Cafés, schools and shops keep asking our customers, who are small decorating firms, for murals, and painting one by hand takes days. I want us to sell them a vertical wall mural printer: you stand it at the wall, load a picture, and it prints straight onto the plaster. We'd build 200 a year, and parts and labour should come to about €6,000 each.

From one set-up it should cover at least 1.5 m of wall, starting no higher than 450 mm above the floor and reaching at least 2.2 m, in rooms with a 3 m ceiling. Printing passes run at 600 mm/s. It carries five colours, 0.5 kg of ink in all, and each pass has to be dry before the next one. Real walls are up to 80 mm out of line and slope by as much as 1 in 40. Floors can be 10 mm out over the machine's length. It has to cope with all of that.

Two people bring it in a van, so keep it under 80 kg, with no piece longer than 1.8 m once it's taken down. It runs from a 230 V socket and draws 600 W at most. The operator's 13-inch laptop (305 x 195 mm) sits on the machine, and somebody will lean on it, say with 150 N. A shove of a fifth of the machine's weight at 1.5 m up mustn't knock it over. And the head mustn't drop when the power goes or somebody hits the emergency stop.

The designer's answer:

The picture has to be laid down in narrow bands, so one axis runs fast all day and another only steps between bands. If the passes ran sideways, the whole machine above the track, about 55 kg, would have to reach 600 mm/s and stop again on each one. With vertical passes only the carriage does that, at about 6.5 kg with ink. So the carriage scans up and down a mast, and a trolley steps the mast along the wall. A fixed frame with a cross-beam would also work, but it needs two masts and a way to lift both ends of the beam together. That is hard to fit into 80 kg.

**Keeping a tall mast true on a poor floor**

Wheels on the bare floor would be cheapest. But over a 462 mm wheel track, a 1 mm bump moves a head 2,454 mm up by 2,454 / 462 = 5.3 mm. The trolley therefore runs on two 30 x 30 V-slot rails, levelled on 16 feet. Each rail is two 1,250 mm lengths joined end to end, with three cross members 1 m apart.

The wall-side wheels have a V tread in the rail's top slot and stand 346 mm apart with the mast between them, so they steer. The room-side wheels are plain, so an error in gauge can't bind them. A small roller on an eccentric presses up under the rail at each corner, with about 60 N, to take out lift and play.

I estimate the centre of gravity at 270 mm inside the room-side rail. The asked push gives 0.2 x 1.5 = 0.30 m times the weight. The rails alone hold 0.27 toward the room and 0.46 - 0.27 = 0.19 toward the wall, so the machine would fall into the room or against the wall. Floor anchors are no use in a customer's café. Instead two steel outriggers under each cross member put a foot 150 mm beyond the middle of either rail, which raises the hold to 0.42 and 0.34. On the wall side they end 29 mm short of the nearest wall that the head can follow. The outriggers are 8 mm flats with their tops 15 mm above the floor, because the wheel plates pass over at 18 mm. The push toward the wall loads them most: while the rail still bears, the feet there carry (0.30 - 0.19) / 0.15 x 657 N = 482 N. If one outrigger took it all, the section through its screw holes would see 482 x 175 / 455 = 185 MPa, and 253 MPa with the machine's whole weight on it. S235 would bend at 235, so they are C45, which yields at 340.

For the steps, a friction wheel could slip, and a slip shows as a stripe. A toothed belt lies along the track instead, and the trolley pulls itself along it with a 20-tooth pulley. The geared stepper gives 0.7 N m x 10 x 0.92 / 15.9 mm = 405 N. Accelerating 55 kg at 1 m/s² takes 55 N plus rolling drag.

**A mast that fits the van**

The mast is a ladder: two 30 x 60 T-slot uprights 205 mm apart, toward the wall, with rungs between. In one piece it would be about 2.5 m long, so it parts 1,596 mm above the floor. In each upright a round pin and a diamond pin, both 8 mm, locate the halves, and steel bars and splice plates clamp them. The joint must not show in the print, so the upper guide rail runs 120 mm down past it, and both rail ends lie on one face.

**Passes at 600 mm/s**

A lead screw of 10 mm lead would have to turn at 3,600 rpm over two metres, so the lift is a belt. The 1.27 N m servo drives it through a 3:1 belt stage and gives 1.27 x 3 x 0.92 / 15.9 mm = 220 N. The lowest pass is the tightest: the limit sensor leaves 45 mm to reach speed before 450 mm. Feet turned out by 10 mm and a nozzle face that rises 20 mm above its middle cut that to 15 mm, which is 12 m/s², or 6.5 x (9.8 + 12) = 142 N.

A counterweight would spare the motor but add 6.5 kg and a second guideway high on the mast. I leave it out and fit a brake in the motor and a 60 W braking resistor; the carriage coming down at steady speed feeds back at most 64 N x 0.6 m/s = 38 W. The belt is tensioned to 325 N a strand. On the lower shaft its pull acts 20 mm from the bearing's middle, so the 12 mm C45 journal sees 650 x 20 / 170 = 76 MPa, reversed at each turn. The sharp shoulder may double that to 152; C45 endures about 250.

Ink could stand in the cabinet, but lifting it 2 m needs a pump against 20 kPa. Five 100 ml tanks ride on the carriage instead and feed self-sealing dampers behind the printhead. To dry each pass I use UV ink, with one 20 W lamp above the nozzles and one below, so that one trails in either direction.

**Following the wall**

The head slides in and out by 100 mm on a miniature guide, driven by a small stepper with a Tr8 x 2 screw. At 600 rpm it moves 20 mm/s, so at scan speed it follows 20 / 600, or 1 in 30. It pushes with about 2π x 0.12 N m x 0.3 / 2 mm = 113 N, ample for a 2 kg head on a horizontal slide, and the screw holds without power. Ultrasonic sensors above and below the head read the wall. The nozzles sit 0.8 mm behind the head plate, so the plate touches first.

**Cabinet and cables**

A cabinet standing on the floor would need a second cable chain along the track. Mine rides on the trolley and trails only the mains lead. It is 230 x 240 x 810 mm, with three fans and three coded connectors, so it can be lifted off. The laptop stands on a 4 mm aluminium tray on its lid. With 150 N on the laptop's overhanging end, the section at the outer screws sees 150 x 148 / 480 = 46 MPa; the 5052-H32 sheet yields at about 190.

Six cables reach the carriage through a chain hung from its own post. Its 48 mm bend radius is eight diameters of the thickest, 6 mm cable, and all six are specified for 7.5.

**Making 200 a year**

At this volume and price I want no tooling. A mould for the carriage housing at perhaps €20,000 would add €100 to each machine in the first year. So the frame is sawn stock profile, with threads cut into its own cores. Plates and covers are laser cut, and bent where needed, which asks for constant thickness and room at the bends. Most small blocks are sawn from bar; wheels and rollers are turned. Covers that travel with the carriage are aluminium, and the cabinet's walls and door are 1.2 mm steel. Motors, drives, guides, belts, printhead, lamps, chain and switchgear are bought.

The track is laid and levelled first, and the trolley is rolled on from the end. Only then do the end stops and belt anchors go on, because the travel drive doesn't clear the anchors. Lower mast, upper mast, cabinet, carriage and cable chain follow. The carriage's front comes off with its display and boards while the tanks stay in place.

**Against the brief**

- Width: met, 1,720 mm between limit sensors.
- Height: met, nozzles from 405 to 2,434 mm. The strip below stays unprinted.
- Ceiling: met, about 2.66 m tall.
- Pass speed: met by the sums above.
- Colours and ink: met, five tanks, 0.5 kg.
- Drying: to be tested.
- Wall: met for reach and following, 100 mm of stroke and 1 in 30. At 1 in 40 the head plate's edge, 58 mm from the nozzles' middle, holds them 0.8 + 1.5 = 2.3 mm off or more; print quality at that distance is to be tested. On steeper slopes the machine halts.
- Floor: met, the feet extend about 12 mm.
- Mass: 67 kg by estimate. Detail may bring it toward 79. The changes asked for below could take it past 80; then as much must come out of the deck and plates. To be weighed.
- Longest piece: met, the trolley with the lower mast, about 1.6 m; the track parts at its middle into halves of about 1.3 m. Each split of the mast means freeing one end of the lift belt, unscrewing the upper limit sensor and setting the guide joint again.
- Power: 156 W and 67 W from the two supplies, 45 W for the laptop and 132 W for the lift make 400 W, which leaves 200 W for losses. To be measured.
- Laptop: it fits, and the tray holds the 150 N. The lid and its nuts under that load are to be tested.
- Push: met by estimate toward the room, at 28% of its weight or perhaps 25% once the track gives, and along the track, at about 30%. Toward the wall the feet would lift at about 13% on the rails alone. The outriggers on that side, about 4 kg in all, raise this to (0.46 - 0.27 + 0.15) / 1.5 = 23%. Once the track gives it may be only 19 or 20%, with nothing in hand. So the track and outriggers must be stiffened, or weight moved toward the room (15 mm at the centre of gravity gains 1%), and then this push has to be tested before release.
- Head drop: not shown yet. At power loss or emergency stop the brake must hold 64 N x 15.9 mm / 3 = 0.34 N m. Its torque and closing time still have to be specified, and the drop before it grips measured. The brake sits behind two belts, so a torn belt is not covered. A catch on the carriage, tripped by overspeed, must grip the mast when either belt tears; how far it drops first has to be tested.
- Cost: not costed; parts and hours must be priced against the €6,000 before release. Stock profile, sheet work and the absence of tooling serve it.

Two more weak spots remain. The lift belt and the rungs are open, so hands must stay off while it prints. Covers must close the ladder but for the belt clamps' slit, and contact edges on carriage and clamps must stop the lift before a hand is trapped. How the covers are held clear of the belt and of the cables on the uprights has to be worked out, and so has the edges' give. White ink has to be stirred by hand.

**What can still fall or trap a hand**

Neither the catch nor the covers with their contact edges are in the model that follows yet. Each one holds up its release, because in schools and cafés children will stand beside the mast. The trolley needs contact edges at both ends as well: it pushes with 405 N, and its wheel plates pass 3 mm above the outriggers.

design.py (build123d, millimetres) builds the pieces and their assembly, and ends with product, the parts list, where each made piece names the folder of its shop programs. Its other words: bodies: what moves as one, the first standing still; joins: how the copies of a body hold; joints: a tree, each at 0 in the pose drawn; stops: copies that meet at the end of a range; loops: pins that close a linkage; couples: gears, screws, belts and cables; cables: drawn only; order: each copy with the way it comes from, and how far; show: about six seconds of the product at work; carries: the load of its use; yearly: how many are made in a year; spec: the ratings, loads, sizes and flows of such a product; drives: what moves each axis; tools: tool points with their payload; unit: two parts of one bought reducer or screw; tolerances: datums, sizes and fits that matter, by piece. Part 1 of 5:

FILE: design.py
"""Floor-rail wall printer: a trolley steps along the wall (x), a carriage scans the mast (z), the head follows the wall (y)."""

import math
from contextlib import contextmanager
from functools import cache

from build123d import *


X, Y, Z = Vector(1, 0, 0), Vector(0, 1, 0), Vector(0, 0, 1)


def grid(xs, ys, zs):
    """Every point with one of these x, y and z."""
    xs, ys, zs = (v if isinstance(v, (tuple, list)) else (v,) for v in (xs, ys, zs))
    return [Vector(x, y, z) for x in xs for y in ys for z in zs]


def pair(middle, pitch):
    return (middle - pitch / 2, middle + pitch / 2)


def row(first, pitch, count):
    return [first + pitch * k for k in range(count)]


def moved(points, by):
    return [Vector(p) + by for p in points]


# Threads and fasteners (ISO 261, 273, 4762, 7380, 10642, 4032)
PITCH = {3: 0.5, 4: 0.7, 5: 0.8, 6: 1, 8: 1.25}
TAP_DRILL = {3: 2.5, 4: 3.3, 5: 4.2, 6: 5, 8: 6.8}
CLEAR = {3: 3.4, 4: 4.5, 5: 5.5, 6: 6.6, 8: 9}
SINK = {3: 6.7, 4: 9, 5: 11.2, 8: 17.9}
CAP_HEAD = {3: (5.5, 2.5), 4: (7, 3), 5: (8.5, 4), 6: (10, 5), 8: (13, 6)}  # diameter, key
BUTTON_HEAD = {3: (5.7, 2), 4: (7.6, 2.5), 5: (9.5, 3), 6: (10.5, 4), 8: (14, 5)}
CLINCH = {3: (4.2, 6.3, 1.5), 4: (5.4, 7.9, 2), 5: (6.4, 8.7, 2)}  # hole, body, height
WIDE_WASHER = {3: (9, 3.2, 0.8), 5: (15, 5.3, 1.2)}  # ISO 7093: outside, bore, thickness
THICK_WASHER, FOOT_WASHER = (15, 5.3, 2), (16, 8.4, 1.6)  # DIN 7349 M5, ISO 7089 M8
DOWEL_TIGHT, DOWEL_FREE = -0.02, 0.03  # reamed holes for ISO 2338 pins, on the diameter
SPACER_D, SPACER_L = 12, 8

# T-slot profiles, by series: mouth, lip, cavity, depth, floor, core, corner radius
SLOT = {30: (8.2, 2.2, 16.5, 9, 9, 6.8, 2), 20: (6.2, 1.8, 11, 6, 5.8, 4.2, 1.5)}
VOID = {30: [(9, 4.65), (4.75, 8.9), (4.75, 12.8)], 20: [(6, 2.9), (2.8, 6.1), (2.8, 8.2)]}  # a quarter of the hollow between two cells
BAR, WIDE, FLAT = 30, 60, 20
VEE = 1.8  # the track's rails are V-slot profile, with 45 degree flanks at each mouth
LIP = SLOT[BAR][1]
BAR_CORES, FLAT_CORES = pair(0, WIDE - BAR), pair(0, WIDE - FLAT)
CORE_THREAD = {5: 18, 8: 24}  # depth, by diameter
STRIP_W, STRIP_T = 12, 5  # steel that slides in the 8 mm slot
SLOT_BAR_L, SLOT_BAR_HOLES = 100, row(-36, 24, 4)

# HTD 5M belts, 15 wide; teeth are drawn only where they are clamped
BELT_W, BELT_T, BELT_PITCH = 15, 1.65, 5
TOOTH_W, TOOTH_H, CLAMPED_TEETH = 3, 2.1, row(-3 * BELT_PITCH, BELT_PITCH, 7)
SMALL_TEETH, SMALL_D = 20, 30.7
LARGE_TEETH, LARGE_D = 60, 94.35
PULLEY_W, HUB_L, HUB_D = 20, 8, 26
FEED = SMALL_TEETH * BELT_PITCH  # belt travel for one turn

# Track
DECK_L, DECK_W, DECK_T = 230, 500, 8
RAIL_Y, RAIL_Z, RAIL_L = pair(DECK_W / 2, 462), 57, 1250
RAIL_TOP = RAIL_Z + BAR / 2
TRACK_MID, CROSS_PITCH = -430, 1000
CROSS_X = row(TRACK_MID - CROSS_PITCH, CROSS_PITCH, 3)
CROSS_L = RAIL_Y[1] - RAIL_Y[0] - BAR
CROSS_TOP = RAIL_Z + FLAT / 2
RAIL_FEET = row(70, 385, 4)  # levelling feet under each rail
FLOOR_BELT_Y = 422  # keeps the anchors' nuts and washers clear of the outriggers' blocks
PAD_L, PAD_W, PAD_T, CLAMP_T, CLAMP_PITCH = 40, 48, 4, 15, 28  # belt anchors
CLAMP_BAR, CLAMP_NOSE = 20, 20
TAKE_UP = 3  # either way, to tension the belts
PAD_LUG = WIDE / 2 + TAKE_UP + 2 * PAD_T
STOP_X, STOP_L, STOP_T, STOP_HOLES, STOP_BUFFER = (-1440, 740), 50, 22, (22, 40), 9  # end stops behind the wall-side rail
ANGLE_T, BUFFER = 4, 15

# Trolley
FRAME_Z = 123
DECK_TOP = FRAME_Z + BAR / 2 + DECK_T
TAIL_X, TAIL_FRONT = 390, 244  # on the wall side, deck and frame run on under the mast
END_BAR_X = pair(DECK_L / 2, DECK_L - BAR)
SIDE_BAR_Y = pair(DECK_W / 2, DECK_W - BAR)
WHEEL_PLATE_L, WHEEL_PLATE_H, WHEEL_PLATE_T, WHEEL_PLATE_NUTS = 95, 120, 6, (48, 80)
AXLE_X, AXLE_HOLE = 22, 8.2
WHEEL_D, WHEEL_W, WHEEL_HUB_D, RIB_D, WHEEL_WAIST = 32, 22, 31, 36, 19
WHEEL_Z = RAIL_TOP + WHEEL_D / 2
STACK = WHEEL_W + 2 * SPACER_L
UNDER_D, UNDER_W, UNDER_HUB = 24, 7, (10, 9)  # rollers under the rails' outer edges; the hub's diameter and length
ECCENTRIC_FLATS, ECCENTRIC_H, ECCENTRIC_SPIGOT, ECCENTRIC_HOLE, THROW = 10, 6, (7.1, 2.5), 7.2, 0.8  # sets their preload, about 60 N
UNDER_PRESS = 0.04  # the tyre flattens under it
UNDER_Z = RAIL_Z - BAR / 2 - UNDER_D / 2 + UNDER_PRESS
BEARING_608, BEARING_6001 = (8, 12.5, 22, 7), (12, 17.1, 28, 8)  # ISO 15: bore, inner ring, outside, width
WHEEL_SEAT, ROLLER_SEAT = 21.91, 21.99
ROLLER_D = 60  # the least for the back of a steel-cord 5M belt
# 60 mm motor flange: pilot 50, four holes on a circle of 70, shaft 14 with a 5 mm key
MOTOR_SQUARE, MOTOR_PILOT, MOTOR_HOLES, MOTOR_SHAFT = 60, 50, pair(0, 70 * math.sqrt(0.5)), 14
TRAVEL_X, TRAVEL_Z = DECK_L / 2, 103  # travel drive
TRAVEL_FACE = FLOOR_BELT_Y - STACK / 2
TRAVEL_PLATE_L, TRAVEL_PLATE_T, TRAVEL_PLATE_DROP = 126, 10, 32
ROLLER_X = pair(TRAVEL_X, 100)
BELT_PRESS = 0.2  # the taut belt bears on the rollers
ROLLER_Z = CROSS_TOP + PAD_T + BELT_T - BELT_PRESS + ROLLER_D / 2
SENSOR, SENSOR_L, SENSOR_HOLES, SENSOR_EYE = 18, 36, (-14, 0), 10  # inductive limit sensors
SENSOR_GAP, OVERRUN = 2.5, 20  # to the flag; from switching to the buffer
TRAVEL_SENSOR_Y = FLOOR_BELT_Y - SENSOR_EYE

# Outriggers, two under each cross member; y from the middle of the rail that each passes under, toward the other rail
OUTRIGGER_REACH, OUTRIGGER_T, OUTRIGGER_TIP = 150, 8, 30
OUTRIGGER_CLEAR = 3  # the trolley's wheel plates pass over them
OUTRIGGER_TOP = FRAME_Z + BAR / 2 - WHEEL_PLATE_H - OUTRIGGER_CLEAR
OUTRIGGER_BLOCK_T, OUTRIGGER_BLOCK_H = 20, CROSS_TOP - FLAT - OUTRIGGER_TOP
OUTRIGGER_BLOCK_Y = ((BAR + OUTRIGGER_BLOCK_T) / 2, 120)  # the outer block lies against the rail
OUTRIGGER_DOWEL, OUTRIGGER_PIN_HOLE = (6, 40), 6.3  # each block's pin enters the outrigger and the cross member's middle slot
GLIDE_D, GLIDE_H, GLIDE_STEM = 25, 5, 30  # low levelling foot in the tip

# Mast
MAST_X, MAST_Y = 230, (260, 465)
MAST_FACE, GUIDE_Y = MAST_X - WIDE / 2, MAST_Y[1]
FOOT_X, FOOT_T = (135, TAIL_X), 10  # foot plate
MAST_Z = DECK_TOP + FOOT_T
LOWER_L, UPPER_L = 1440, (1045, 1010)
JOINT_Z = MAST_Z + LOWER_L
MAST_DOWEL = (8, 32)  # a round pin and a diamond pin in the cores of each upright locate the halves
DIAMOND_D, DIAMOND_LAND, DIAMOND_FLANK = 7.99, 1.6, 30  # its g6 lands and the slope of its flanks; the holes' distance may stray 0.11 either way
JIG_POSITION = 0.05  # zone for these holes, which are reamed through the hardened bushes of one jig
MAST_DOWEL_DEPTH = MAST_DOWEL[1] / 2 + 1
MAST_TOP = JOINT_Z + UPPER_L[1]
RUNG_Z = (410, 1256, 2066, MAST_TOP - WIDE / 2)
RUNG_L = MAST_Y[1] - MAST_Y[0] - BAR
POST_X, POST_Y, POST_L = 60, MAST_Y[0], 1430
CORNER, CORNER_HOLE, CORNER_T = 40, 24, 4  # cast corner brackets
# 15 mm profile guide: M4 at 60, block holes 26 x 26, 28 high
GUIDE_L, GUIDE_PITCH, GUIDE_H, GUIDE_BLOCK_L, GUIDE_HOLES, GUIDE_SEAT = (1180, 1120), 60, 28, 62, 26, 9.7
GUIDE_BUTT = JOINT_Z - 120  # the upper rail bridges the mast's joint, so that both rail ends lie on one face
GUIDE_HALF = [(7.5, 0), (7.5, 4), (5.5, 6), (5.5, 9), (7.5, 11), (7.5, 14), (6.5, 15)]
LIFT_BELT_Y = 428
TOP_FACE = LIFT_BELT_Y + STACK / 2
TOP_T, TOP_W, TOP_CHEEK, TOP_ROLLER_UP, TOP_BUFFER_X = 6, 34, 54, 31.5, -62
STAY_W, STAY_L, STAY_T, STAY_HOLES = 22, 50, 5, (22, 41)  # holds the idler's axle at its other end
STOP_BLOCK_W, STOP_BLOCK_AT = 20, Vector(MAST_X + TOP_BUFFER_X, 390, 0)  # under the carriage plate
SHAFT_UP, BLOCK_W, BLOCK_T, BLOCK_FOOT, BLOCK_SCREWS = 56, 44, 12, (76, 16), pair(0, 62)  # lift shaft
SHAFT_Z = MAST_Z + SHAFT_UP
NIP_L, NIP_Z = 32, SHAFT_Z + 22 + WIDE / 2  # keeps fingers out of the lift pulley
SHOULDER_Y, SHAFT_D = (294, 404), 15  # the lift pulley's hub points outward, so that its bearing stands close to the belt
SHAFT_Y = (SHOULDER_Y[0] - 9, LIFT_BELT_Y + PULLEY_W / 2 + HUB_L)
STAGE_Y, STAGE_CENTRES = 326, 107.8  # belt 425-5M
SERVO_X, SERVO_FACE, SERVO_PLATE_W, SERVO_PLATE_T = MAST_X + STAGE_CENTRES, 355, 70, 10
GUARD_X, GUARD_Y, GUARD_Z = (MAST_X - 57, SERVO_X + SERVO_PLATE_W / 2), (306, 360), (MAST_Z + 0.5, MAST_Z + 112)
GUARD_SCREWS = grid(GUARD_X[1], SERVO_FACE - SERVO_PLATE_T / 2, (MAST_Z + 20, SHAFT_Z + 15))
KEY_L = 18
KEY = {12: (4, 2.5, 1.8), 14: (5, 3, 2.3), 15: (5, 3, 2.3)}  # DIN 6885: width, depth in the shaft, depth in the hub
KEYS_AT = ((SHAFT_D, STAGE_Y + 3), (BEARING_6001[0], LIFT_BELT_Y + 3))

# Holes in deck and foot plate; z from the deck's top
DECK = Vector(0, 0, DECK_TOP)
DECK_SCREWS = grid(END_BAR_X, (50, 190, 320, 455), 0)
LONG_BAR_SCREWS = grid((70, 235, 335), SIDE_BAR_Y[1], 0)
CABINET_SCREWS = grid(pair(DECK_L / 2, 154), (45, 190), 0)
MAST_EARTH_AT = Vector(345, 275, 0)
FOOT_SCREWS = grid((148, 186, 315, 378), 258, 0) + grid((148, 378), 372, 0)
FOOT_FRAME_SCREWS = grid((148, 186, 285, 378), SIDE_BAR_Y[1], 0)  # through the deck into the long bar
TRAVEL_PLATE_SCREWS = grid(row(TRAVEL_X - 42, 84, 2), TRAVEL_FACE - TRAVEL_PLATE_T / 2, 0)
POST_SCREWS = grid(pair(POST_X, BAR), POST_Y, 0)
UPRIGHT_SCREWS = grid(pair(MAST_X, BAR), MAST_Y, 0)
BLOCK_Y = (SHOULDER_Y[0] - BLOCK_T / 2, SHOULDER_Y[1] + BLOCK_T / 2)
BEARING_SCREWS = moved(grid(BLOCK_SCREWS, BLOCK_Y, 0), X * MAST_X)
SERVO_PLATE_SCREWS = grid(row(SERVO_X - 24, 24, 3), SERVO_FACE - SERVO_PLATE_T / 2, 0)

# Cabinet; z from the deck's top
CAB_W, CAB_D, CAB_H, SHEET = DECK_L, 240, 810, 1.2
BEND = 2 * SHEET  # outer radius
PAN_T = 2  # base and lid
WALL_H = CAB_H - PAN_T
DOOR_D, DOOR_Z, FRONT, RETURN = 20, (2, 792), 22, 18
LID_DROP, LID_OUT = 16, PAN_T + 0.5
LID_SCREWS = grid(pair(CAB_W / 2, CAB_W - 24), (70, 222), CAB_H)
FAN_Y, FAN_Z, FAN, FAN_T, FAN_HOLES = 128, row(195, 155, 3), 80, 25, 71.5  # 80 mm fan
FILTER, FILTER_T = 86, 8
START_AT, USB_AT = Vector(0, 151, 777), Vector(0, 57, 747)
STOP_LEAD_AT, OUTLET_AT = Vector(CAB_W, 130, 740), Vector(CAB_W, 45, 700)
BUTTON_HOLE, GLAND_HOLE = 22.3, 12.3  # IEC 60947-5-1 and M12
SOCKETS = grid(CAB_W, 150, (110, 230, 600))  # size 6B connectors for travel, lift and carriage
SOCKET_HOLES, SOCKET_CUT = (32, 70), (35, 48)
CODING = dict(zip(("Travel", "Lift", "Carriage"), grid(10, row(-16, 16, 3), 0)))  # a pin in each socket admits only its own plug
HINGES = grid(-4, (DOOR_D + FRONT) / 2, (130, 660))
HINGE_HOLES, HINGE_REACH, LEAF_T = pair(0, 32), 11, 2.5
LOCK_AT, LOCK_HOLES, LOCK_BORE = Vector(187, 0, 452), (-25, -70), 16.4
CAM_Y, CAM_T, CAM_REACH, CAM_W, CAM_RAMP = FRONT + SHEET, 3, 36, 20, (5.5, 2)
SEAL_PRESS = 0.8  # the cam draws the door's seal onto the right wall's return
EARTH_AT, DOOR_EARTH_AT, LID_EARTH_AT = Vector(0, 70, 60), Vector(45, 0, 60), Vector(140, 60, CAB_H)
PANEL_X, PANEL_Z, PANEL_T = (34, 208), (30, 780), 2  # mounting plate and all on it
PANEL_Y = CAB_D - SHEET - SPACER_L - PANEL_T
PANEL_STUDS = grid((44, 196), CAB_D, (45, 531, 765)) + grid((100, 196), CAB_D, 355)
SUPPLY_24_AT, SUPPLY_42_AT = grid(84, PANEL_Y, (140, 285))
SUPPLY_24_L, SUPPLY_42_L = 159, 99
SUPPLY_HOLES = {SUPPLY_24_L: pair(0, 78), SUPPLY_42_L: pair(0, 55)}
LINE_FILTER_AT, STEPPER_DRIVE_AT = grid(159, PANEL_Y, (110, 260))
SERVO_DRIVE_AT = Vector(56, PANEL_Y, 432)
LINE_FILTER_HOLES, STEPPER_DRIVE_HOLES, SERVO_DRIVE_HOLES = pair(0, 74), pair(0, 112), pair(0, 160)
BRAKING_AT, BRAKING_HOLES = Vector(137, PANEL_Y, 506), pair(0, 100)  # braking resistor, in the top fan's stream
MOTION_AT, MOTION_SIZE, MOTION_HOLES = Vector(134, PANEL_Y, 430), (100, 100), pair(0, 90)
PRINT_AT, PRINT_SIZE, PRINT_HOLES = Vector(112, PANEL_Y, 595), (150, 100), (140, 90)
HAT_AT, HAT_L, HAT_HOLES, HAT_H = Vector(119, PANEL_Y, 705), 170, pair(0, 120), 7.5  # EN 60715, 35 x 7.5
HAT_X = (*row(55, 36.5, 3), 173.5)  # breaker, terminals, contactor, laptop supply
PCB_T = 1.6
MOTION_PLUGS = {"supply": (-31, -43), "fan 1": (-19, -43), "fan 2": (-8, -43), "fan 3": (3, -43), "brake": (15, -42), "switched": (30, -42), "lamps": (44, -26), "gap": (44, 22),
                "servo": (-30, 43), "stepper": (-10, 43), "limits": (12, 43), "link": (31, 43)}
TRAY_T, TRAY_PLAY, TRAY_LIP, TRAY_TAB = 4, 6, 18, 36
LAPTOP_AT, LAPTOP, LAPTOP_LEAN, LAPTOP_SCREEN = Vector(198, 52, CAB_H + SPACER_L + TRAY_T), (305, 195, 20), 14, 215
STOP_BOX, STOP_BOX_H, STOP_BOX_HOLES = 68, 53, grid(pair(0, 48), 0, 0)  # emergency stop at the operator's right hand, beside the laptop
STOP_AT = LAPTOP_AT + Vector((LAPTOP[0] + STOP_BOX) / 2 + 2, (STOP_BOX - LAPTOP[1]) / 2 + 3, 0)
TRAY_SCREWS = grid((58, 202), (30, 120), CAB_H)
INLET_AT, INLET_HOLES, PLUG_UP = Vector(110, 202, CAB_H), pair(0, 76), 60

# Carriage and head; from the housing's near corner, at the height of the nozzles
CARRIAGE = Vector(32, 305, 1485)
HOOD_L, HOOD_H, SKIN = 223, 130, 2
HOOD_W = MAST_FACE - GUIDE_H - CARRIAGE.X
PLATE_T = 8
PLATE_X, PLATE_MID = HOOD_W - PLATE_T, HOOD_W - PLATE_T / 2
ROOF, INSIDE = HOOD_H / 2, HOOD_H / 2 - SKIN
HOLDER_X, HOLDER_L, HOLDER_TOP = 76, 182, 137
TANKS, TANK, NECK_D, CAP_D, CAP_H = grid(105, row(21, 35, 5), ROOF), (53.4, 34, 68), 24, 32, 32
GUIDE_BLOCK_Z = (-34, 70)
GUIDE_SCREWS = [p for z in GUIDE_BLOCK_Z for p in grid(PLATE_X, pair(GUIDE_Y - CARRIAGE.Y, GUIDE_HOLES), pair(z, GUIDE_HOLES))]
GRIP_AT, GRIP, GRIP_T, GRIP_HOLES = Vector(HOOD_W, LIFT_BELT_Y - CARRIAGE.Y, 110), (35, 40), 4, pair(0, 24)  # clamp of the belt's upper end
DRAW, DRAW_SCREW, DRAW_DOWEL = 15, (6, 80), (6, 50)  # a screw draws the lower end's clamp up along two pins: 325 N a strand takes 5.5 mm
DRAW_HOLE, DRAW_MOUTH = 6.2, 7  # the clamp slides on its pins with room for the scatter of their distance
TENSION_AT = GRIP_AT - Z * (GRIP[1] + DRAW)
BELT_BLOCK_L = MAST_X - SMALL_D / 2 - BELT_T - CARRIAGE.X - HOOD_W
BELT_BLOCK_HOLES = pair(0, 26)
DRAW_AT, DRAW_PINS, DRAW_PIN_SEAT = Z * (BELT_BLOCK_L - 9), grid(pair(0, 22), 0, 18), 15
FLOOR_SCREWS = grid(PLATE_MID, (22, 105, 200), -INSIDE)
BROW_Y = 115  # the roof's front lip begins past the gap board
FRONT_SCREWS, BROW_SCREWS = grid(0, (18, 205), -ROOF + 13), grid(0, (BROW_Y + 10, 205), ROOF - 13)
END_SCREWS = grid(PLATE_MID, SKIN, pair(0, 90))
ROOF_SCREWS = grid(PLATE_MID, 205, INSIDE)
HOLDER_SCREWS = grid(PLATE_MID, (SKIN, HOLDER_L - SKIN), (100, 122))
DISPLAY_AT, DISPLAY_WINDOW, DISPLAY_HOLES = Vector(0, 61, 26), (64, 28), (82, 55)  # 16 x 4 character display
STANDOFF_L, PILLAR_L = 10, 15
DISPLAY_POSTS = moved(grid(0, pair(0, DISPLAY_HOLES[0]), pair(0, DISPLAY_HOLES[1])), DISPLAY_AT)
KEYPAD_AT, KEYPAD_KEYS, KEYPAD_HOLES = Vector(0, DISPLAY_AT.Y, -24), row(-22.5, 15, 4), pair(0, 68)
GAP_BOARD_SIZE, GAP_BOARD_DROP = (100, 76), 5
GAP_PLUGS = {"supply": (-31, -32), "keys": (-16, -32), "display": (1, -32), "motor": (17, -32), "lower": (31, -32), "upper": (44, -8), "home": (8, 32), "laser": (-8, 32),
             "link": (-24, 32), "switched": (24, 32)}
SENSOR_LEAD_AT, LEAD_HOLE = (60, 105), 10
# 12 mm miniature guide: M3 at 25, block holes 20 x 20, 13 high
GAP_RANGE = (-40, 60)
SLIDE_Y, SLIDE_L, SLIDE_Z, SLIDE_PITCH, SLIDE_H, SLIDE_BLOCK_L, SLIDE_HOLES, SLIDE_SEAT = 15, 195, 15, 25, 13, 45, 20, 3.5
SLIDE_HALF = [(6, 0), (6, 4.5), (5, 5.5), (6, 6.5), (6, 8)]
SLIDE_BLOCK_Y = row(SLIDE_Y - GAP_RANGE[0] + SLIDE_BLOCK_L / 2, 50, 2)
SLIDE_STOPS = grid(PLATE_X, (SLIDE_Y - SPACER_D / 2, SLIDE_Y + SLIDE_L + SPACER_D / 2), SLIDE_Z + 13)
SCREW_AT, SCREW_L, SCREW_LEAD = Vector(98, 45, -39), 160, 2  # Tr8 x 2
NEMA, NEMA_HOLES, NEMA_PILOT, BRACKET_T = 42, pair(0, 31), 22, 3  # NEMA 17
BRACKET_SCREWS = grid(PLATE_X, SCREW_AT.Y + 22, pair(SCREW_AT.Z, 22))
HOME_AT, HOME_FLAG_Y, HOME_FLAG_HOLES = Vector(PLATE_X, 59, 46), (104, 142), (126, 136)
FLAG_AT, FLAG = Vector(HOOD_W, GUIDE_Y + BAR / 2 + SENSOR + SENSOR_GAP - CARRIAGE.Y, -25), (54, 24, 40)  # for the mast's sensors
FLAG_HOLES = grid(0, 16, pair(0, 24))
ARM_BACK = PLATE_X - SLIDE_H
ARM_X, ARM_SHOULDER, TONGUE_W = ARM_BACK - PLATE_T, 120, 40
ARM_SCREWS = [p for y in SLIDE_BLOCK_Y for p in grid(ARM_X, pair(y, SLIDE_HOLES), pair(SLIDE_Z, SLIDE_HOLES))]
NUT_Y, NUT_BLOCK_T, NUT_BLOCK_HOLES, NUT_HOLES = 123, 12, pair(0, 26), pair(0, 16 * math.sqrt(0.5))
HEAD_X, HEAD_Y, HEAD_H, COVER_T = 9, (161, 410), 120, 1.5
HEAD_IN, HEAD_PLATE_Y = HEAD_H / 2 - COVER_T, HEAD_Y[1] - PLATE_T
HEAD_MID_Y = HEAD_PLATE_Y + PLATE_T / 2
HEAD_PLATE_SCREWS = grid(ARM_BACK, HEAD_MID_Y, pair(0, 102))
COVER_ARM_SCREWS, COVER_NOSE_SCREWS = [(ARM_X + PLATE_T / 2, y) for y in (250, 380)], [(46, HEAD_MID_Y)]
VENTS, VENT = row(262, 20, 7), (84, 5)
NOZZLE_H, NOZZLE_BACK = 6, 0.8  # the head plate meets the wall before the nozzles do
PRINTHEAD_AT, PRINTHEAD, NOZZLES = Vector(61, HEAD_Y[1] - NOZZLE_BACK - NOZZLE_H, 0), (85, 57), (46, 40)
POCKET = PRINTHEAD_AT.Y - HEAD_PLATE_Y
PRINTHEAD_HOLES, PRINTHEAD_DATUMS = [(-36, -21), (-36, 21), (36, 0)], [(-36, 0), (36, 21)]
HEAD_DOWEL, HEAD_DOWEL_SEAT = (3, 10), 6  # pins set the nozzle rows square to the scan
HEAD_PLATE_PINS = grid(ARM_X, HEAD_MID_Y, pair(0, 72))
NOZZLE_CAP, NOZZLE_CAP_T, NOZZLE_CAP_HOLES = (76, 50), 4, [(-30, 10), (30, -10)]
CAP_SEAL, CAP_SEAL_R, CAP_SEAL_W, CAP_SEAL_T, CAP_SQUEEZE = [v - 4 for v in NOZZLES], 3, 3, 3, 1  # size and corner radius on its middle line
CAP_GROOVE_W, CAP_GROOVE_DEPTH = 5, CAP_SEAL_T - CAP_SQUEEZE - NOZZLE_BACK
CAP_PARK_AT = Vector(ARM_BACK, 358, 0)  # the cap is kept on the arm's back while printing
DAMPER_X = row(-22, 11, 5)
LAMPS, LAMP, LAMP_WINDOW, LAMP_HOLES = grid(PRINTHEAD_AT.X, HEAD_PLATE_Y, pair(0, 87)), (72, 28), (50, 16), pair(0, 62)  # one trails the nozzles on either pass
LASER_AT, LASER_D, LASER_HOLE = Vector(19, HEAD_Y[1], 45), 9, 9.1
HEAD_BOARD_AT, HEAD_BOARD_SIZE, HEAD_BOARD_HOLES = Vector(ARM_X, 265, 15), (100, 70), (90, 60)
WALL_SENSOR_X, WALL_SENSOR_Y, WALL_SENSOR_UP, WALL_SENSOR_D = 48, 266, 27, 18
WALL_SENSOR_HOLES = grid(pair(0, 18), 15, 0)

# Cable chain, 50 x 24. Its links stop at the radius CHAIN_R and do not bend backward; a long loop hangs in a wider belly.
CHAIN_W, CHAIN_T, CHAIN_R, CHAIN_PITCH, CHAIN_LINKS, CHAIN_TAB, CHEEK, CHAIN_PIN = 50, 24, 48, 36, 39, 3, 3, 6
CHAIN_BELLY, CHAIN_BEND, CHAIN_PLAY = 59, 2 * math.degrees(math.asin(CHAIN_PITCH / 2 / CHAIN_R)), 1
CHAIN_FIXED = (POST_Y + BAR / 2 + CHAIN_T / 2 + 2, 1520)  # y and z of the first pin
CHAIN_MOVING = (CHAIN_FIXED[0] + 2 * CHAIN_R, CARRIAGE.Z - ROOF - 19)  # this end pivots both ways; it lies a whole loop's width from the fixed strand
CHAIN_POST_SCREWS = grid(pair(POST_X, BAR), POST_Y + BAR / 2, CHAIN_FIXED[1] + 38)
CHAIN_FLOOR_AT = Vector(POST_X, CHAIN_MOVING[0], CARRIAGE.Z - ROOF)
CHAIN_FLOOR_SCREWS = moved(grid(0, pair(0, 42), 0), CHAIN_FLOOR_AT)
CHAIN_MOUTH = (32, 16)
CLIP_Z, CLIP_D, CLIP_EYE = (870, 1170, 1470), 13, Vector(8, 14, 0)  # hold its cables to the mast

TRAVEL_RANGE = (STOP_X[0] + BUFFER, STOP_X[1] - BUFFER - TAIL_X)
LIFT_RANGE = (-1100, MAST_TOP - BUFFER - CARRIAGE.Z - HOLDER_TOP)
STOP_BLOCK_H = CARRIAGE.Z - ROOF + LIFT_RANGE[0] - BUFFER - MAST_Z


# ---------------------------------------------------------------- features

CUT, STANDING = Mode.SUBTRACT, (Align.CENTER, Align.CENTER, Align.MIN)


def plane(at=(0, 0, 0), way=Z, across=None):
    """A work plane that faces along way, with its x along across."""
    return Plane(origin=at, x_dir=across if across is not None else Y if abs(way.X) > 0.5 else X, z_dir=way)


def spots(points, way=Z, across=None):
    return [plane(p, way, across).location for p in points]


def block(xs, ys, zs, mode=Mode.ADD):
    with Locations((min(xs), min(ys), min(zs))):
        Box(*(abs(v[1] - v[0]) for v in (xs, ys, zs)), align=Align.MIN, mode=mode)


def pads(points, way, size, height, radius=0, mode=Mode.ADD):
    """A rectangle, rounded if a radius is given, extruded along way from each point."""
    with BuildSketch(*(plane(p, way) for p in points)) as outline:
        RectangleRounded(*size, radius) if radius else Rectangle(*size)
    extrude(outline.sketch, height, dir=way, mode=mode)


def slots(points, way, size, depth, turn=0):
    with BuildSketch(*(plane(p, way) for p in points)) as outline:
        SlotOverall(*size, rotation=turn)
    extrude(outline.sketch, depth, dir=way, mode=CUT)


def rods(points, way, d, length, mode=Mode.ADD):
    with Locations(*spots(points, way)):
        Cylinder(d / 2, length, align=STANDING, mode=mode)


def holes(points, way, d, depth):
    rods(points, way, d, depth, CUT)


def disc(d, z0, z1, mode=Mode.ADD):
    rods([Z * z0], Z, d, z1 - z0, mode)


def hexagon(flats, z0, z1, mode=Mode.ADD):
    with BuildSketch(Plane.XY.offset(z0)) as outline:
        RegularPolygon(flats / 2, 6, major_radius=False)
    extrude(outline.sketch, z1 - z0, mode=mode)


def blind(points, way, d, depth):
    """Holes that end in the drill's point."""
    holes(points, way, d, depth)
    with Locations(*spots(moved(points, way * depth), way)):
        Cone(d / 2, 0, d / 2 / math.tan(math.radians(59)), align=STANDING, mode=CUT)


def tapped(points, way, d, depth):
    """Blind threads, drilled three pitches deeper."""
    holes(points, way, d, depth)
    blind(points, way, TAP_DRILL[d], depth + 3 * PITCH[d])


def reamed(points, way, d, depth):
    """Blind dowel holes with a lead-in of 0.4, drilled 1.5 deeper."""
    holes(points, way, d, depth)
    blind(points, way, round(d) - 0.1, depth + 1.5)
    with Locations(*spots(points, way)):
        Cone(round(d) / 2 + 0.4, round(d) / 2 - 0.1, 0.5, align=STANDING, mode=CUT)


def countersunk(points, way, d, depth):
    holes(points, way, CLEAR[d], depth)
    with Locations(*spots(points, way)):
        Cone(SINK[d] / 2, d / 2, (SINK[d] - d) / 2, align=STANDING, mode=CUT)


def flange(start, end, out, up, height, t, ears=(0, 0)):
    """A square bend of inner radius t. start and end lie on its outer corner line; the sheet arrives along out and leaves along up.
    Ears lengthen the leg past the bend, to close a corner."""
    start, end = Vector(start), Vector(end)
    along, width = (end - start).normalized(), (end - start).length
    with BuildSketch(plane(start - out * 2 * t + up * 2 * t, out.cross(up), out)) as knee:
        Circle(2 * t)
        Circle(t, mode=CUT)
        Rectangle(2 * t, 2 * t, align=(Align.MIN, Align.MAX), mode=Mode.INTERSECT)
    extrude(knee.sketch, width, dir=along)
    with BuildSketch(plane(start - along * ears[0] + up * 2 * t, out.cross(up), out)) as leg:
        Rectangle(t, height - 2 * t, align=(Align.MAX, Align.MIN))
    extrude(leg.sketch, width + sum(ears), dir=along)


def pan(at, up, size, height, t):
    """A tray with four flanges; at is the middle of its outer face."""
    at, face, flat = Vector(at), plane(at, up), [v - 4 * t for v in size]
    pads([at], up, flat, t)
    for out, along, reach, width in ((face.x_dir, face.y_dir, size[0], flat[1]), (face.y_dir, face.x_dir, size[1], flat[0])):
        for side in (out, -out):
            edge = at + side * (reach / 2)
            flange(edge - along * (width / 2), edge + along * (width / 2), side, up, height, t, (t - 0.3, t - 0.3))


def revolved(points):
    """A turned body about z, from (diameter, z) corners."""
    with BuildSketch(Plane.XZ) as half:
        Polygon(*((d / 2, z) for d, z in points), align=None)
    revolve(half.sketch, Axis.Z)


@cache
def profile(width, series, vee=0):
    """The section of a stock T-slot or V-slot extrusion."""
    mouth, lip, cavity, depth, floor, core, radius = SLOT[series]
    cores = row((series - width) / 2, series, width // series)
    entry = [(mouth / 2 + vee + 1, -1), (mouth / 2, vee)] if vee else [(mouth / 2, -1)]
    half = [*entry, (mouth / 2, lip), (cavity / 2, lip), (cavity / 2, depth - (cavity - floor) / 2), (floor / 2, depth)]
    faces = [Location((x, -s * series / 2), 90 - 90 * s) for x in cores for s in (1, -1)] + [Location((s * width / 2, 0), 90 * s) for s in (1, -1)]
    void = [(u, -v) for u, v in VOID[series][::-1]] + VOID[series]
    with BuildSketch() as section:
        RectangleRounded(width, series, radius)
        with Locations(*faces):
            Polygon(*half, *((-u, v) for u, v in half[::-1]), align=None, mode=CUT)
        with Locations(*((x, 0) for x in cores)):
            Circle(core / 2, mode=CUT)
        if series == BAR:
            with GridLocations(width - 6.8, series - 6.8, 2, 2):
                Circle(1.8, mode=CUT)
        for x in cores[1:]:
            with Locations((x - series / 2, 0)):
                Polygon(*void, *((-u, -v) for u, v in void), align=None, mode=CUT)
    return section.sketch


def rail_holes(length, pitch):
    count = int((length - 20) // pitch) + 1
    return row((length - (count - 1) * pitch) / 2, pitch, count)


def wrapped(wheels, closed=True):
    """A belt's band round wheels (x, y, radius), taken anticlockwise; a negative radius lies on the belt's back."""
    def side(off):
        circles = [(Vector(x, y), r + off if r > 0 else r + off - BELT_T) for x, y, r in wheels]
        runs = []
        for (a, ra), (b, rb) in zip(circles, circles[1:] + circles[:1] * closed):
            normal = (b - a).normalized().rotate(Axis.Z, -math.degrees(math.acos((ra - rb) / (b - a).length)))
            runs.append((a + normal * ra, b + normal * rb))
        with BuildLine() as line:
            for run, after in zip(runs, runs[1:] + [runs[0] if closed else None]):
                Line(*run)
                if after:
                    TangentArc(run[1], after[0], tangent=run[1] - run[0])
        return line.edges(), runs[0][0], runs[-1][1]

    (back, a0, a1), (front, b0, b1) = side(BELT_T), side(0)
    return Face(Wire(back), [Wire(front)]) if closed else Face(Wire([*back, *front, Edge.make_line(a0, b0), Edge.make_line(a1, b1)]))


# ---------------------------------------------------------------- track

RAIL_HOLES = (FLAT_CORES[1], *pair(CROSS_PITCH, WIDE - FLAT))
STEM_HOLE = 8.1
CLAMP_HOLES = grid(0, -FLAT / 2, pair(FLOOR_BELT_Y - RAIL_Y[0] - BAR / 2, CLAMP_PITCH))


@cache
def make_track_rail():
    with BuildPart() as piece:
        extrude(profile(BAR, BAR, VEE), RAIL_L)
        holes(grid(0, -BAR / 2, RAIL_HOLES), Y, CLEAR[5], BAR)
        holes(grid(0, -BAR / 2, RAIL_HOLES), Y, 9, LIP + 1)  # lets the screw heads into the slot
        holes(grid(-BAR / 2, 0, RAIL_FEET), X, STEM_HOLE, BAR)  # room for the feet's stems
    return piece.part


@cache
def make_cross_member():
    with BuildPart() as piece:
        extrude(profile(WIDE, FLAT), CROSS_L)
        holes(grid(FLAT_CORES, 0, 0), Z, 5, CORE_THREAD[5])
        holes(grid(FLAT_CORES, 0, CROSS_L), -Z, 5, CORE_THREAD[5])
        holes(CLAMP_HOLES, Y, CLEAR[5], FLAT)
    return piece.part


@cache
def make_outrigger():
    """Widens the track's stance, toward the room or the wall."""
    tip = -OUTRIGGER_REACH - OUTRIGGER_TIP / 2
    root, tail = OUTRIGGER_BLOCK_Y[0] - OUTRIGGER_BLOCK_T, OUTRIGGER_BLOCK_Y[1] + OUTRIGGER_BLOCK_T / 2
    half = [(OUTRIGGER_TIP / 2, tip), (WIDE / 2, root), (WIDE / 2, tail)]
    with BuildPart() as piece:
        with BuildSketch() as outline:
            Polygon(*half, *((-x, y) for x, y in half[::-1]), align=None)
            fillet(outline.vertices().group_by(Axis.Y)[0], 12)
            fillet(outline.vertices().group_by(Axis.Y)[-1], 3)
        extrude(amount=-OUTRIGGER_T)
        holes(grid(FLAT_CORES, OUTRIGGER_BLOCK_Y, 0), -Z, CLEAR[5], OUTRIGGER_T)
        holes(grid(0, OUTRIGGER_BLOCK_Y, 0), -Z, OUTRIGGER_PIN_HOLE, OUTRIGGER_T)
        holes([Y * -OUTRIGGER_REACH], -Z, 8, OUTRIGGER_T)
    return piece.part


@cache
def make_outrigger_block():
    with BuildPart() as piece:
        Box(WIDE, OUTRIGGER_BLOCK_T, OUTRIGGER_BLOCK_H, align=STANDING)
        holes(grid(FLAT_CORES, 0, 0), Z, CLEAR[5], OUTRIGGER_BLOCK_H)
        reamed([Z * OUTRIGGER_BLOCK_H], -Z, OUTRIGGER_DOWEL[0] + DOWEL_TIGHT, OUTRIGGER_BLOCK_H)
    return piece.part


def strip(length, places, d):
    with BuildPart() as piece:
        block((0, length), pair(0, STRIP_W), (-STRIP_T, 0))
        holes(grid(places, 0, 0), -Z, d, STRIP_T)
    return piece.part


@cache
def make_slot_bar():
    return strip(SLOT_BAR_L, [SLOT_BAR_L / 2 + x for x in SLOT_BAR_HOLES], 5)


@cache
def make_belt_pad():
    """The belt's last teeth lie in its pockets; a screw in its lug bears on the cross member and draws the belt taut."""
    with BuildPart() as piece:
        block((-PAD_L / 2, PAD_LUG - 2 * PAD_T), pair(0, PAD_W), (0, PAD_T))
        flange(*grid(PAD_LUG, pair(0, PAD_W), PAD_T), X, -Z, PAD_T + FLAT, PAD_T)
        slots(grid(0, pair(0, CLAMP_PITCH), 0), Z, (CLEAR[5] + 2 * TAKE_UP, CLEAR[5]), PAD_T)
        slots(grid(CLAMPED_TEETH, 0, PAD_T), -Z, (BELT_W + TOOTH_W, TOOTH_W), TOOTH_H, 90)
        holes(grid(PAD_LUG, 0, -FLAT / 2), -X, 4, PAD_T)
    return piece.part


@cache
def make_belt_clamp():
    """Its nose is the flag for the trolley's limit sensors."""
    with BuildPart() as piece:
        with BuildSketch() as outline:
            Rectangle(CLAMP_BAR, PAD_W)
            with Locations((-CLAMP_NOSE / 2, 0)):
                Rectangle(PAD_L + CLAMP_NOSE, CLAMP_BAR)
            fillet(outline.vertices(), 3)
        extrude(amount=CLAMP_T)
        countersunk(grid(0, pair(0, CLAMP_PITCH), CLAMP_T), -Z, 5, CLAMP_T)
    return piece.part


@cache
def make_end_stop():
    with BuildPart() as piece:
        block((0, STOP_L), pair(0, BAR), (0, STOP_T))
        holes(grid(STOP_HOLES, 0, 0), Z, CLEAR[5], STOP_T)
        tapped([Z * STOP_BUFFER], X, 4, 11)
    return piece.part


# ---------------------------------------------------------------- trolley


@cache
def make_end_bar():
    with BuildPart() as piece:
        extrude(profile(BAR, BAR), DECK_W)
        holes([Z * 0], Z, 8, CORE_THREAD[8])
        holes([Z * DECK_W], -Z, 8, CORE_THREAD[8])
    return piece.part


@cache
def make_side_bar():
    with BuildPart() as piece:
        extrude(profile(BAR, BAR), DECK_L - 2 * BAR)
    return piece.part


@cache
def make_middle_bar():
    with BuildPart() as piece:
        extrude(profile(BAR, BAR), DECK_W - BAR)
        holes([Z * 0], Z, 8, CORE_THREAD[8])
    return piece.part


@cache
def make_long_bar():
    """Carries the mast between the two wall-side wheels."""
    with BuildPart() as piece:
        extrude(profile(BAR, BAR), TAIL_X - BAR)
    return piece.part


@cache
def make_deck():
    with BuildPart() as piece:
        with BuildSketch() as outline:
            Polygon((0, 0), (DECK_L, 0), (DECK_L, TAIL_FRONT), (TAIL_X, TAIL_FRONT), (TAIL_X, DECK_W), (0, DECK_W), align=None)
            fillet(outline.vertices(), 3)
        extrude(amount=-DECK_T)
        pads([SERVO_PLATE_SCREWS[1]], -Z, (SERVO_PLATE_W + 3 * TAKE_UP, CLAMP_BAR + TAKE_UP), DECK_T, 4, CUT)  # for the lift motor's clamp
        countersunk(DECK_SCREWS + LONG_BAR_SCREWS + TRAVEL_PLATE_SCREWS, -Z, 5, DECK_T)
        holes(CABINET_SCREWS + FOOT_SCREWS, -Z, 6, DECK_T)
        holes(FOOT_FRAME_SCREWS, -Z, CLEAR[6], DECK_T)
        holes(POST_SCREWS, -Z, CLEAR[8], DECK_T)
        holes(grid(POST_X + WIDE / 2 + CORNER_HOLE, POST_Y, 0), -Z, 5, DECK_T)
    return piece.part


@cache
def make_wheel_plate():
    """y from the middle of the frame's bars."""
    with BuildPart() as piece:
        with BuildSketch() as outline:
            with Locations((0, BAR / 2)):
                Rectangle(WHEEL_PLATE_L, WHEEL_PLATE_H, align=(Align.MIN, Align.MAX))
            fillet(outline.vertices().group_by(Axis.Y)[0], 14)
            fillet(outline.vertices().group_by(Axis.Y)[-1], 3)
        extrude(amount=WHEEL_PLATE_T / 2, both=True)
        face = -WHEEL_PLATE_T / 2
        holes(grid(BAR / 2, 0, face), Z, CLEAR[8], WHEEL_PLATE_T)
        holes(grid(WHEEL_PLATE_NUTS, 0, face), Z, CLEAR[5], WHEEL_PLATE_T)
        holes(grid(AXLE_X, WHEEL_Z - FRAME_Z, face), Z, AXLE_HOLE, WHEEL_PLATE_T)
        holes(grid(AXLE_X + THROW, UNDER_Z - FRAME_Z, face), Z, ECCENTRIC_HOLE, WHEEL_PLATE_T)
    return piece.part


def mirrored(half):
    return half + [(d, -z) for d, z in half[::-1]]


def seat_profile(seat):
    """One of the two 608 seats, from its mouth inward."""
    shoulder = WHEEL_W / 2 - BEARING_608[3]
    return [(seat + 1, WHEEL_W / 2), (seat, WHEEL_W / 2 - 0.5), (seat, shoulder), (WHEEL_WAIST, shoulder)]


def tread(d):
    return [(d - 1, WHEEL_W / 2), (d, WHEEL_W / 2 - 0.5)]


VEE_TREAD = tread(WHEEL_HUB_D) + [(d, SLOT[BAR][0] / 2 + VEE + (WHEEL_D - d) / 2) for d in (WHEEL_HUB_D, RIB_D)]


@cache
def make_wheel():
    """Its vee bears on both flanks of the wall-side rail's top slot, without side play."""
    with BuildPart() as piece:
        revolved(mirrored(VEE_TREAD) + mirrored(seat_profile(WHEEL_SEAT))[::-1])
    return piece.part


@cache
def make_plain_wheel():
    """Floats on the room-side rail, so the gauge may stray."""
    with BuildPart() as piece:
        revolved(mirrored(tread(WHEEL_D)) + mirrored(seat_profile(WHEEL_SEAT))[::-1])
    return piece.part


@cache
def make_belt_roller():
    """Runs on the floor belt's smooth back."""
    with BuildPart() as piece:
        revolved(mirrored(tread(ROLLER_D)) + mirrored(seat_profile(ROLLER_SEAT))[::-1])
    return piece.part


def sleeve(d, bore, length):
    with BuildPart() as piece:
        Cylinder(d / 2, length, align=STANDING)
        Hole(bore / 2)
    return piece.part


@cache
def make_axle_spacer():
    return sleeve(SPACER_D, AXLE_HOLE, SPACER_L)


@cache
def make_spacer():
    return sleeve(SPACER_D, CLEAR[5], SPACER_L)


def motor_plate(width, below, above, thickness, bolt_hole):
    """The motor's flange lies on z = 0."""
    with BuildPart() as piece:
        with BuildSketch():
            with Locations((0, (above - below) / 2)):
                RectangleRounded(width, above + below, 2)
            Circle(MOTOR_PILOT / 2, mode=CUT)
        extrude(amount=-thickness)
        chamfer(piece.faces().sort_by(Axis.Z)[-1].inner_wires()[0].edges(), 0.5)
        holes(grid(MOTOR_HOLES, MOTOR_HOLES, 0), -Z, bolt_hole, thickness)
    return piece.part


@cache
def make_travel_motor_plate():
    top = DECK_TOP - DECK_T - TRAVEL_Z
    with BuildPart() as piece:
        add(motor_plate(TRAVEL_PLATE_L, TRAVEL_PLATE_DROP, top, TRAVEL_PLATE_T, CLEAR[5]))
        holes(grid([x - TRAVEL_X for x in ROLLER_X], ROLLER_Z - TRAVEL_Z, 0), -Z, AXLE_HOLE, TRAVEL_PLATE_T)
        tapped(grid([p.X - TRAVEL_X for p in TRAVEL_PLATE_SCREWS], top, -TRAVEL_PLATE_T / 2), -Y, 5, 14)
    return piece.part


# ---------------------------------------------------------------- mast


@cache
def make_foot_plate():
    with BuildPart() as piece:
        with BuildSketch():
            with Locations((FOOT_X[0], TAIL_FRONT)):
                RectangleRounded(FOOT_X[1] - FOOT_X[0], DECK_W - TAIL_FRONT, 6, align=Align.MIN)
        extrude(amount=FOOT_T)
        holes(FOOT_SCREWS + FOOT_FRAME_SCREWS, Z, CLEAR[6], FOOT_T)
        countersunk([*UPRIGHT_SCREWS, STOP_BLOCK_AT], Z, 8, FOOT_T)
        holes([*BEARING_SCREWS, MAST_EARTH_AT] + grid(MAST_X + WIDE / 2 + CORNER_HOLE, MAST_Y, 0), Z, 5, FOOT_T)
        slots(SERVO_PLATE_SCREWS, Z, (CLEAR[5] + 2 * TAKE_UP, 0.75 * FOOT_T), FOOT_T)  # to tension the short belt
    return piece.part

@cache
def make_lift_motor_plate():
    with BuildPart() as piece:
        add(motor_plate(SERVO_PLATE_W, SHAFT_UP, SERVO_PLATE_W / 2, SERVO_PLATE_T, 5))
        tapped(grid([p.X - SERVO_X for p in SERVO_PLATE_SCREWS], -SHAFT_UP, -SERVO_PLATE_T / 2), Y, 5, 13)
        tapped(grid(-SERVO_PLATE_W / 2, [p.Z - SHAFT_Z for p in GUARD_SCREWS], -SERVO_PLATE_T / 2), X, 3, 8)
    return piece.part


@cache
def make_motor_clamp():
    """Bridges the foot plate's slots under the lift motor's screws"""
    with BuildPart() as piece:
        pads([Z * 0], Z, (SERVO_PLATE_W, CLAMP_BAR), STRIP_T, 3)
        holes(moved(SERVO_PLATE_SCREWS, -SERVO_PLATE_SCREWS[1]), Z, CLEAR[5], STRIP_T)
    return piece.part


def shaft_gate(y):
    slots(grid(MAST_X, y, MAST_Z), Y, (2 * SHAFT_UP + SHAFT_D + 3 * TAKE_UP, SHAFT_D + 3 * TAKE_UP), COVER_T, 90)


@cache
def make_belt_guard():
    """Covers the lift motor's belt and pulleys"""
    (left, right), knee, ear = (GUARD_X[0] - COVER_T, GUARD_X[1] + COVER_T), 2 * COVER_T, COVER_T - 0.3
    wide, high = (left + knee, right - knee), (GUARD_Z[0], GUARD_Z[1] - knee)
    with BuildPart() as piece:
        block(wide, (GUARD_Y[0], GUARD_Y[0] + COVER_T), high)
        for x, out in ((left, -X), (right, X)):
            flange(*grid(x, GUARD_Y[0], high), out, Y, GUARD_Y[1] - GUARD_Y[0], COVER_T, (0, ear))
        flange(*grid(wide, GUARD_Y[0], GUARD_Z[1]), Z, Y, GUARD_Y[1] - GUARD_Y[0], COVER_T, (ear, ear))
        shaft_gate(GUARD_Y[0])
        holes(GUARD_SCREWS, X, CLEAR[3], COVER_T)
    return piece.part


@cache
def make_guard_back():
    with BuildPart() as piece:
        block((GUARD_X[0], SERVO_X - SERVO_PLATE_W / 2), (GUARD_Y[1] - COVER_T, GUARD_Y[1]), (GUARD_Z[0], GUARD_Z[1] - COVER_T))
        shaft_gate(GUARD_Y[1] - COVER_T)
    return piece.part


BLOCK_LIP_D = 24


@cache
def make_bearing_block():
    with BuildPart() as piece:
        with BuildSketch() as outline:
            with Locations((0, -SHAFT_UP)):
                for size in (BLOCK_FOOT, (BLOCK_W, SHAFT_UP + BLOCK_W / 2)):
                    Rectangle(*size, align=(Align.CENTER, Align.MIN))
            fillet(outline.vertices().group_by(Axis.Y)[1], 2)
            fillet(outline.vertices().group_by(Axis.Y)[-1], 14)
        extrude(amount=-BLOCK_T)
        disc(BEARING_6001[2], -BEARING_6001[3], 0, CUT)
        chamfer(piece.faces().sort_by(Axis.Z)[-1].inner_wires()[0].edges(), 0.5)
        disc(BLOCK_LIP_D, -BLOCK_T, 0, CUT)
        holes(grid(BLOCK_SCREWS, -SHAFT_UP, -BLOCK_T / 2), Y, CLEAR[5], BLOCK_FOOT[1])
    return piece.part


def shaft_steps():
    """(diameter, end) of each step: bearing seat, large pulley, bearing seat, small pulley."""
    seat, ends = BEARING_6001[0], (*SHOULDER_Y, SHOULDER_Y[1] + 9, SHAFT_Y[1])
    return [(d, y - SHAFT_Y[0]) for d, y in zip((seat + 0.01, SHAFT_D, seat + 0.01, seat - 0.02), ends)]


@cache
def make_lift_shaft():
    with BuildPart() as piece:
        start = 0
        for d, end in shaft_steps():
            disc(d, start, end)
            start = end
        ends = piece.edges().filter_by(GeomType.CIRCLE).sort_by(Axis.Z)
        chamfer([ends[0], ends[-1]], 0.5)
        for d, y in KEYS_AT:
            slots(grid(0, d / 2 - KEY[d][1], y - SHAFT_Y[0]), Y, (KEY_L, KEY[d][0]), d, 90)
    return piece.part


def rung_holes(heights, foot):
    return [p for z in heights for p in grid(0, -BAR / 2, pair(z - foot, WIDE - FLAT))]


LOWER_RUNG_HOLES, UPPER_RUNG_HOLES = rung_holes((NIP_Z, *RUNG_Z[:2]), MAST_Z), rung_holes(RUNG_Z[2:], JOINT_Z)


def upright(length, rungs=(), tapped_end=None, pinned_end=None):
    with BuildPart() as piece:
        extrude(profile(WIDE, BAR), length)
        if rungs:
            holes(rungs, Y, CLEAR[5], BAR)
        if tapped_end is not None:
            holes(grid(BAR_CORES, 0, tapped_end), -Z if tapped_end else Z, 8, CORE_THREAD[8])
        if pinned_end is not None:  # the dowels are tight in the lower half
            way, allowance = (-Z, DOWEL_TIGHT) if pinned_end else (Z, DOWEL_FREE)
            reamed(grid(BAR_CORES, 0, pinned_end), way, MAST_DOWEL[0] + allowance, MAST_DOWEL_DEPTH)
    return piece.part


@cache
def make_lower_upright():
    return upright(LOWER_L, LOWER_RUNG_HOLES, 0, LOWER_L)


@cache
def make_upper_room_upright():
    return upright(UPPER_L[0], UPPER_RUNG_HOLES, pinned_end=0)


@cache
def make_upper_wall_upright():
    return upright(UPPER_L[1], UPPER_RUNG_HOLES, UPPER_L[1], 0)


@cache
def make_chain_post():
    return upright(POST_L, tapped_end=0)


@cache
def make_rung():
    with BuildPart() as piece:
        extrude(profile(WIDE, FLAT), RUNG_L)
        holes(grid(FLAT_CORES, 0, 0), Z, 5, CORE_THREAD[5])
        holes(grid(FLAT_CORES, 0, RUNG_L), -Z, 5, CORE_THREAD[5])
    return piece.part


@cache
def make_nip_bar():
    with BuildPart() as piece:
        extrude(profile(WIDE, FLAT), NIP_L)
        holes(grid(FLAT_CORES, 0, 0), Z, 5, CORE_THREAD[5])
    return piece.part


@cache
def make_splice_plate():
    with BuildPart() as piece:
        with BuildSketch():
            RectangleRounded(WIDE, SLOT_BAR_L, 4)
        extrude(amount=ANGLE_T)
        holes(grid(BAR_CORES, SLOT_BAR_HOLES, 0), Z, CLEAR[5], ANGLE_T)
    return piece.part


@cache
def make_lower_nut_strip():
    return strip(GUIDE_L[0], rail_holes(GUIDE_L[0], GUIDE_PITCH), 4)


@cache
def make_upper_nut_strip():
    return strip(GUIDE_L[1], rail_holes(GUIDE_L[1], GUIDE_PITCH), 4)


@cache
def make_top_bracket():
    """Caps the wall-side upright; carries the belt's idler and the upper buffer."""
    face = TOP_FACE - GUIDE_Y
    with BuildPart() as piece:
        with BuildSketch():
            with Locations((TOP_BUFFER_X - 10, face + 2 * TOP_T)):
                RectangleRounded(WIDE / 2 - TOP_BUFFER_X + 10, TOP_W, 2, align=Align.MIN)
        extrude(amount=TOP_T)
        flange(*grid(pair(0, TOP_CHEEK), face, 0), -Y, Z, TOP_ROLLER_UP + 16, TOP_T)
        fillet(piece.edges().filter_by(Axis.Y).group_by(Axis.Z)[-1], 22)
        holes(grid(BAR_CORES, 0, 0), Z, CLEAR[8], TOP_T)
        holes([X * TOP_BUFFER_X], Z, 4, TOP_T)
        holes(grid(0, face, TOP_ROLLER_UP), Y, AXLE_HOLE, TOP_T)
    return piece.part


@cache
def make_idler_stay():
    """Stands on the top rung."""
    with BuildPart() as piece:
        block(pair(0, STAY_W), (-STAY_L, -2 * STAY_T), (0, STAY_T))
        flange(*grid(pair(0, STAY_W), 0, 0), Y, Z, TOP_ROLLER_UP + STAY_W / 2, STAY_T)
        fillet(piece.edges().filter_by(Axis.Y).group_by(Axis.Z)[-1], 8)
        holes(grid(0, [-y for y in STAY_HOLES], 0), Z, CLEAR[5], STAY_T)
        holes([Z * TOP_ROLLER_UP], -Y, CLEAR[8], STAY_T)
    return piece.part


@cache
def make_stop_block():
    with BuildPart() as piece:
        Box(STOP_BLOCK_W, STOP_BLOCK_W, STOP_BLOCK_H, align=STANDING)
        tapped([Z * 0], Z, 8, 23)
        tapped([Z * STOP_BLOCK_H], -Z, 4, 11)
    return piece.part


# ---------------------------------------------------------------- cabinet


def fan_holes(z):
    return grid(0, pair(FAN_Y, FAN_HOLES), pair(z, FAN_HOLES))


def hinge_holes(side):
    """side is -1 on the door, 1 on the shell."""
    return [p for h in HINGES for p in grid(0, h.Y + side * HINGE_REACH, [h.Z + z for z in HINGE_HOLES])]


def socket_holes(at):
    return moved(grid(0, pair(0, SOCKET_HOLES[0]), pair(0, SOCKET_HOLES[1])), at)


def side_wall(x, out, back):
    """A wall with a return behind the door, a flange for the lid, and a rear leg (y, length)."""
    high = (0, WALL_H - BEND)
    block((x, x - out.X * SHEET), (FRONT + BEND, back[0] - BEND), high)
    flange(*grid(x, FRONT, high), -Y, -out, RETURN, SHEET)
    flange(*grid(x, back[0], high), Y, -out, back[1], SHEET)
    flange(*grid(x, (FRONT + BEND, back[0] - BEND), WALL_H), Z, -out, RETURN + 3, SHEET)
    holes([p for p in LID_SCREWS if abs(p.X - x) < RETURN], -Z, CLINCH[4][0], PAN_T + SHEET)


@cache
def make_cabinet_shell():
    """Left wall and back."""
    with BuildPart() as piece:
        side_wall(0, -X, (CAB_D, CAB_W))
        holes(grid(0, FAN_Y, FAN_Z), X, FAN - 4, SHEET)
        holes([p for z in FAN_Z for p in fan_holes(z)], X, CLEAR[4], SHEET)
        holes([START_AT], X, BUTTON_HOLE, SHEET)
        holes([USB_AT], X, GLAND_HOLE, SHEET)
        holes(hinge_holes(1), X, CLINCH[3][0], SHEET)
        holes([EARTH_AT], X, 5, SHEET)
        holes(PANEL_STUDS, -Y, 5, SHEET)
    return piece.part


@cache
def make_cabinet_side():
    """Right wall"""
    with BuildPart() as piece:
        side_wall(CAB_W, X, (CAB_D - SHEET, RETURN))
        pads(SOCKETS, -X, SOCKET_CUT, SHEET, 2, CUT)
        holes([p for at in SOCKETS for p in socket_holes(at)], -X, CLINCH[4][0], SHEET)
        holes([STOP_LEAD_AT, OUTLET_AT], -X, GLAND_HOLE, SHEET)
        slots(grid(CAB_W, pair(FAN_Y, 76), row(330, 14, 14)), -X, (64, 5), SHEET)  # air outlet
    return piece.part


@cache
def make_cabinet_base():
    with BuildPart() as piece:
        pan((CAB_W / 2, (FRONT + CAB_D - SHEET) / 2, 0), Z, (CAB_W - 2 * SHEET, CAB_D - FRONT - 3 * SHEET), RETURN, PAN_T)
        holes(CABINET_SCREWS, Z, CLEAR[6], PAN_T)
    return piece.part


@cache
def make_cabinet_lid():
    """z from its top face."""
    with BuildPart() as piece:
        pan((CAB_W / 2, CAB_D / 2, 0), -Z, (CAB_W + 2 * LID_OUT, CAB_D + 2 * LID_OUT), LID_DROP, PAN_T)
        for points, d in ((LID_SCREWS, CLEAR[4]), (TRAY_SCREWS, CLINCH[5][0]), (moved(grid(INLET_HOLES, 0, 0), INLET_AT), CLINCH[4][0]), ([INLET_AT], 20), ([LID_EARTH_AT], 5)):
            holes(moved(points, Z * -CAB_H), -Z, d, PAN_T)
    return piece.part


@cache
def make_door():
    with BuildPart() as piece:
        pan((CAB_W / 2, 0, sum(DOOR_Z) / 2), Y, (CAB_W, DOOR_Z[1] - DOOR_Z[0]), DOOR_D, SHEET)
        holes(hinge_holes(-1), X, CLINCH[3][0], SHEET)
        holes([LOCK_AT], Y, LOCK_BORE, SHEET)
        holes(moved(grid(0, 0, LOCK_HOLES), LOCK_AT), Y, CLEAR[4], SHEET)
        holes([DOOR_EARTH_AT], Y, 5, SHEET)
    return piece.part


@cache
def make_lock_cam():
    edge, (ramp, rise) = -CAM_W / 2, CAM_RAMP
    with BuildPart() as piece:
        with BuildSketch():
            with Locations((edge, 0)):
                RectangleRounded(CAM_REACH - edge, CAM_W, 5, align=(Align.MIN, Align.CENTER))
            Rectangle(8.2, 8.2, mode=CUT)  # the lock's 8 mm square
        extrude(amount=CAM_T)
        with BuildSketch(Plane.YZ):  # the leading edge ramps the door shut
            Polygon((edge, 0), (edge + ramp, 0), (edge, rise), align=None)
        extrude(amount=CAM_REACH, both=True, mode=CUT)
    return piece.part


def panel_holes(at, across, up):
    return moved(grid(across, 0, up), at)


SUPPLY_SCREWS = panel_holes(SUPPLY_24_AT, 0, SUPPLY_HOLES[SUPPLY_24_L]) + panel_holes(SUPPLY_42_AT, 0, SUPPLY_HOLES[SUPPLY_42_L])
EAR_SCREWS = panel_holes(LINE_FILTER_AT, 0, LINE_FILTER_HOLES) + panel_holes(STEPPER_DRIVE_AT, 0, STEPPER_DRIVE_HOLES) + panel_holes(SERVO_DRIVE_AT, 0, SERVO_DRIVE_HOLES)
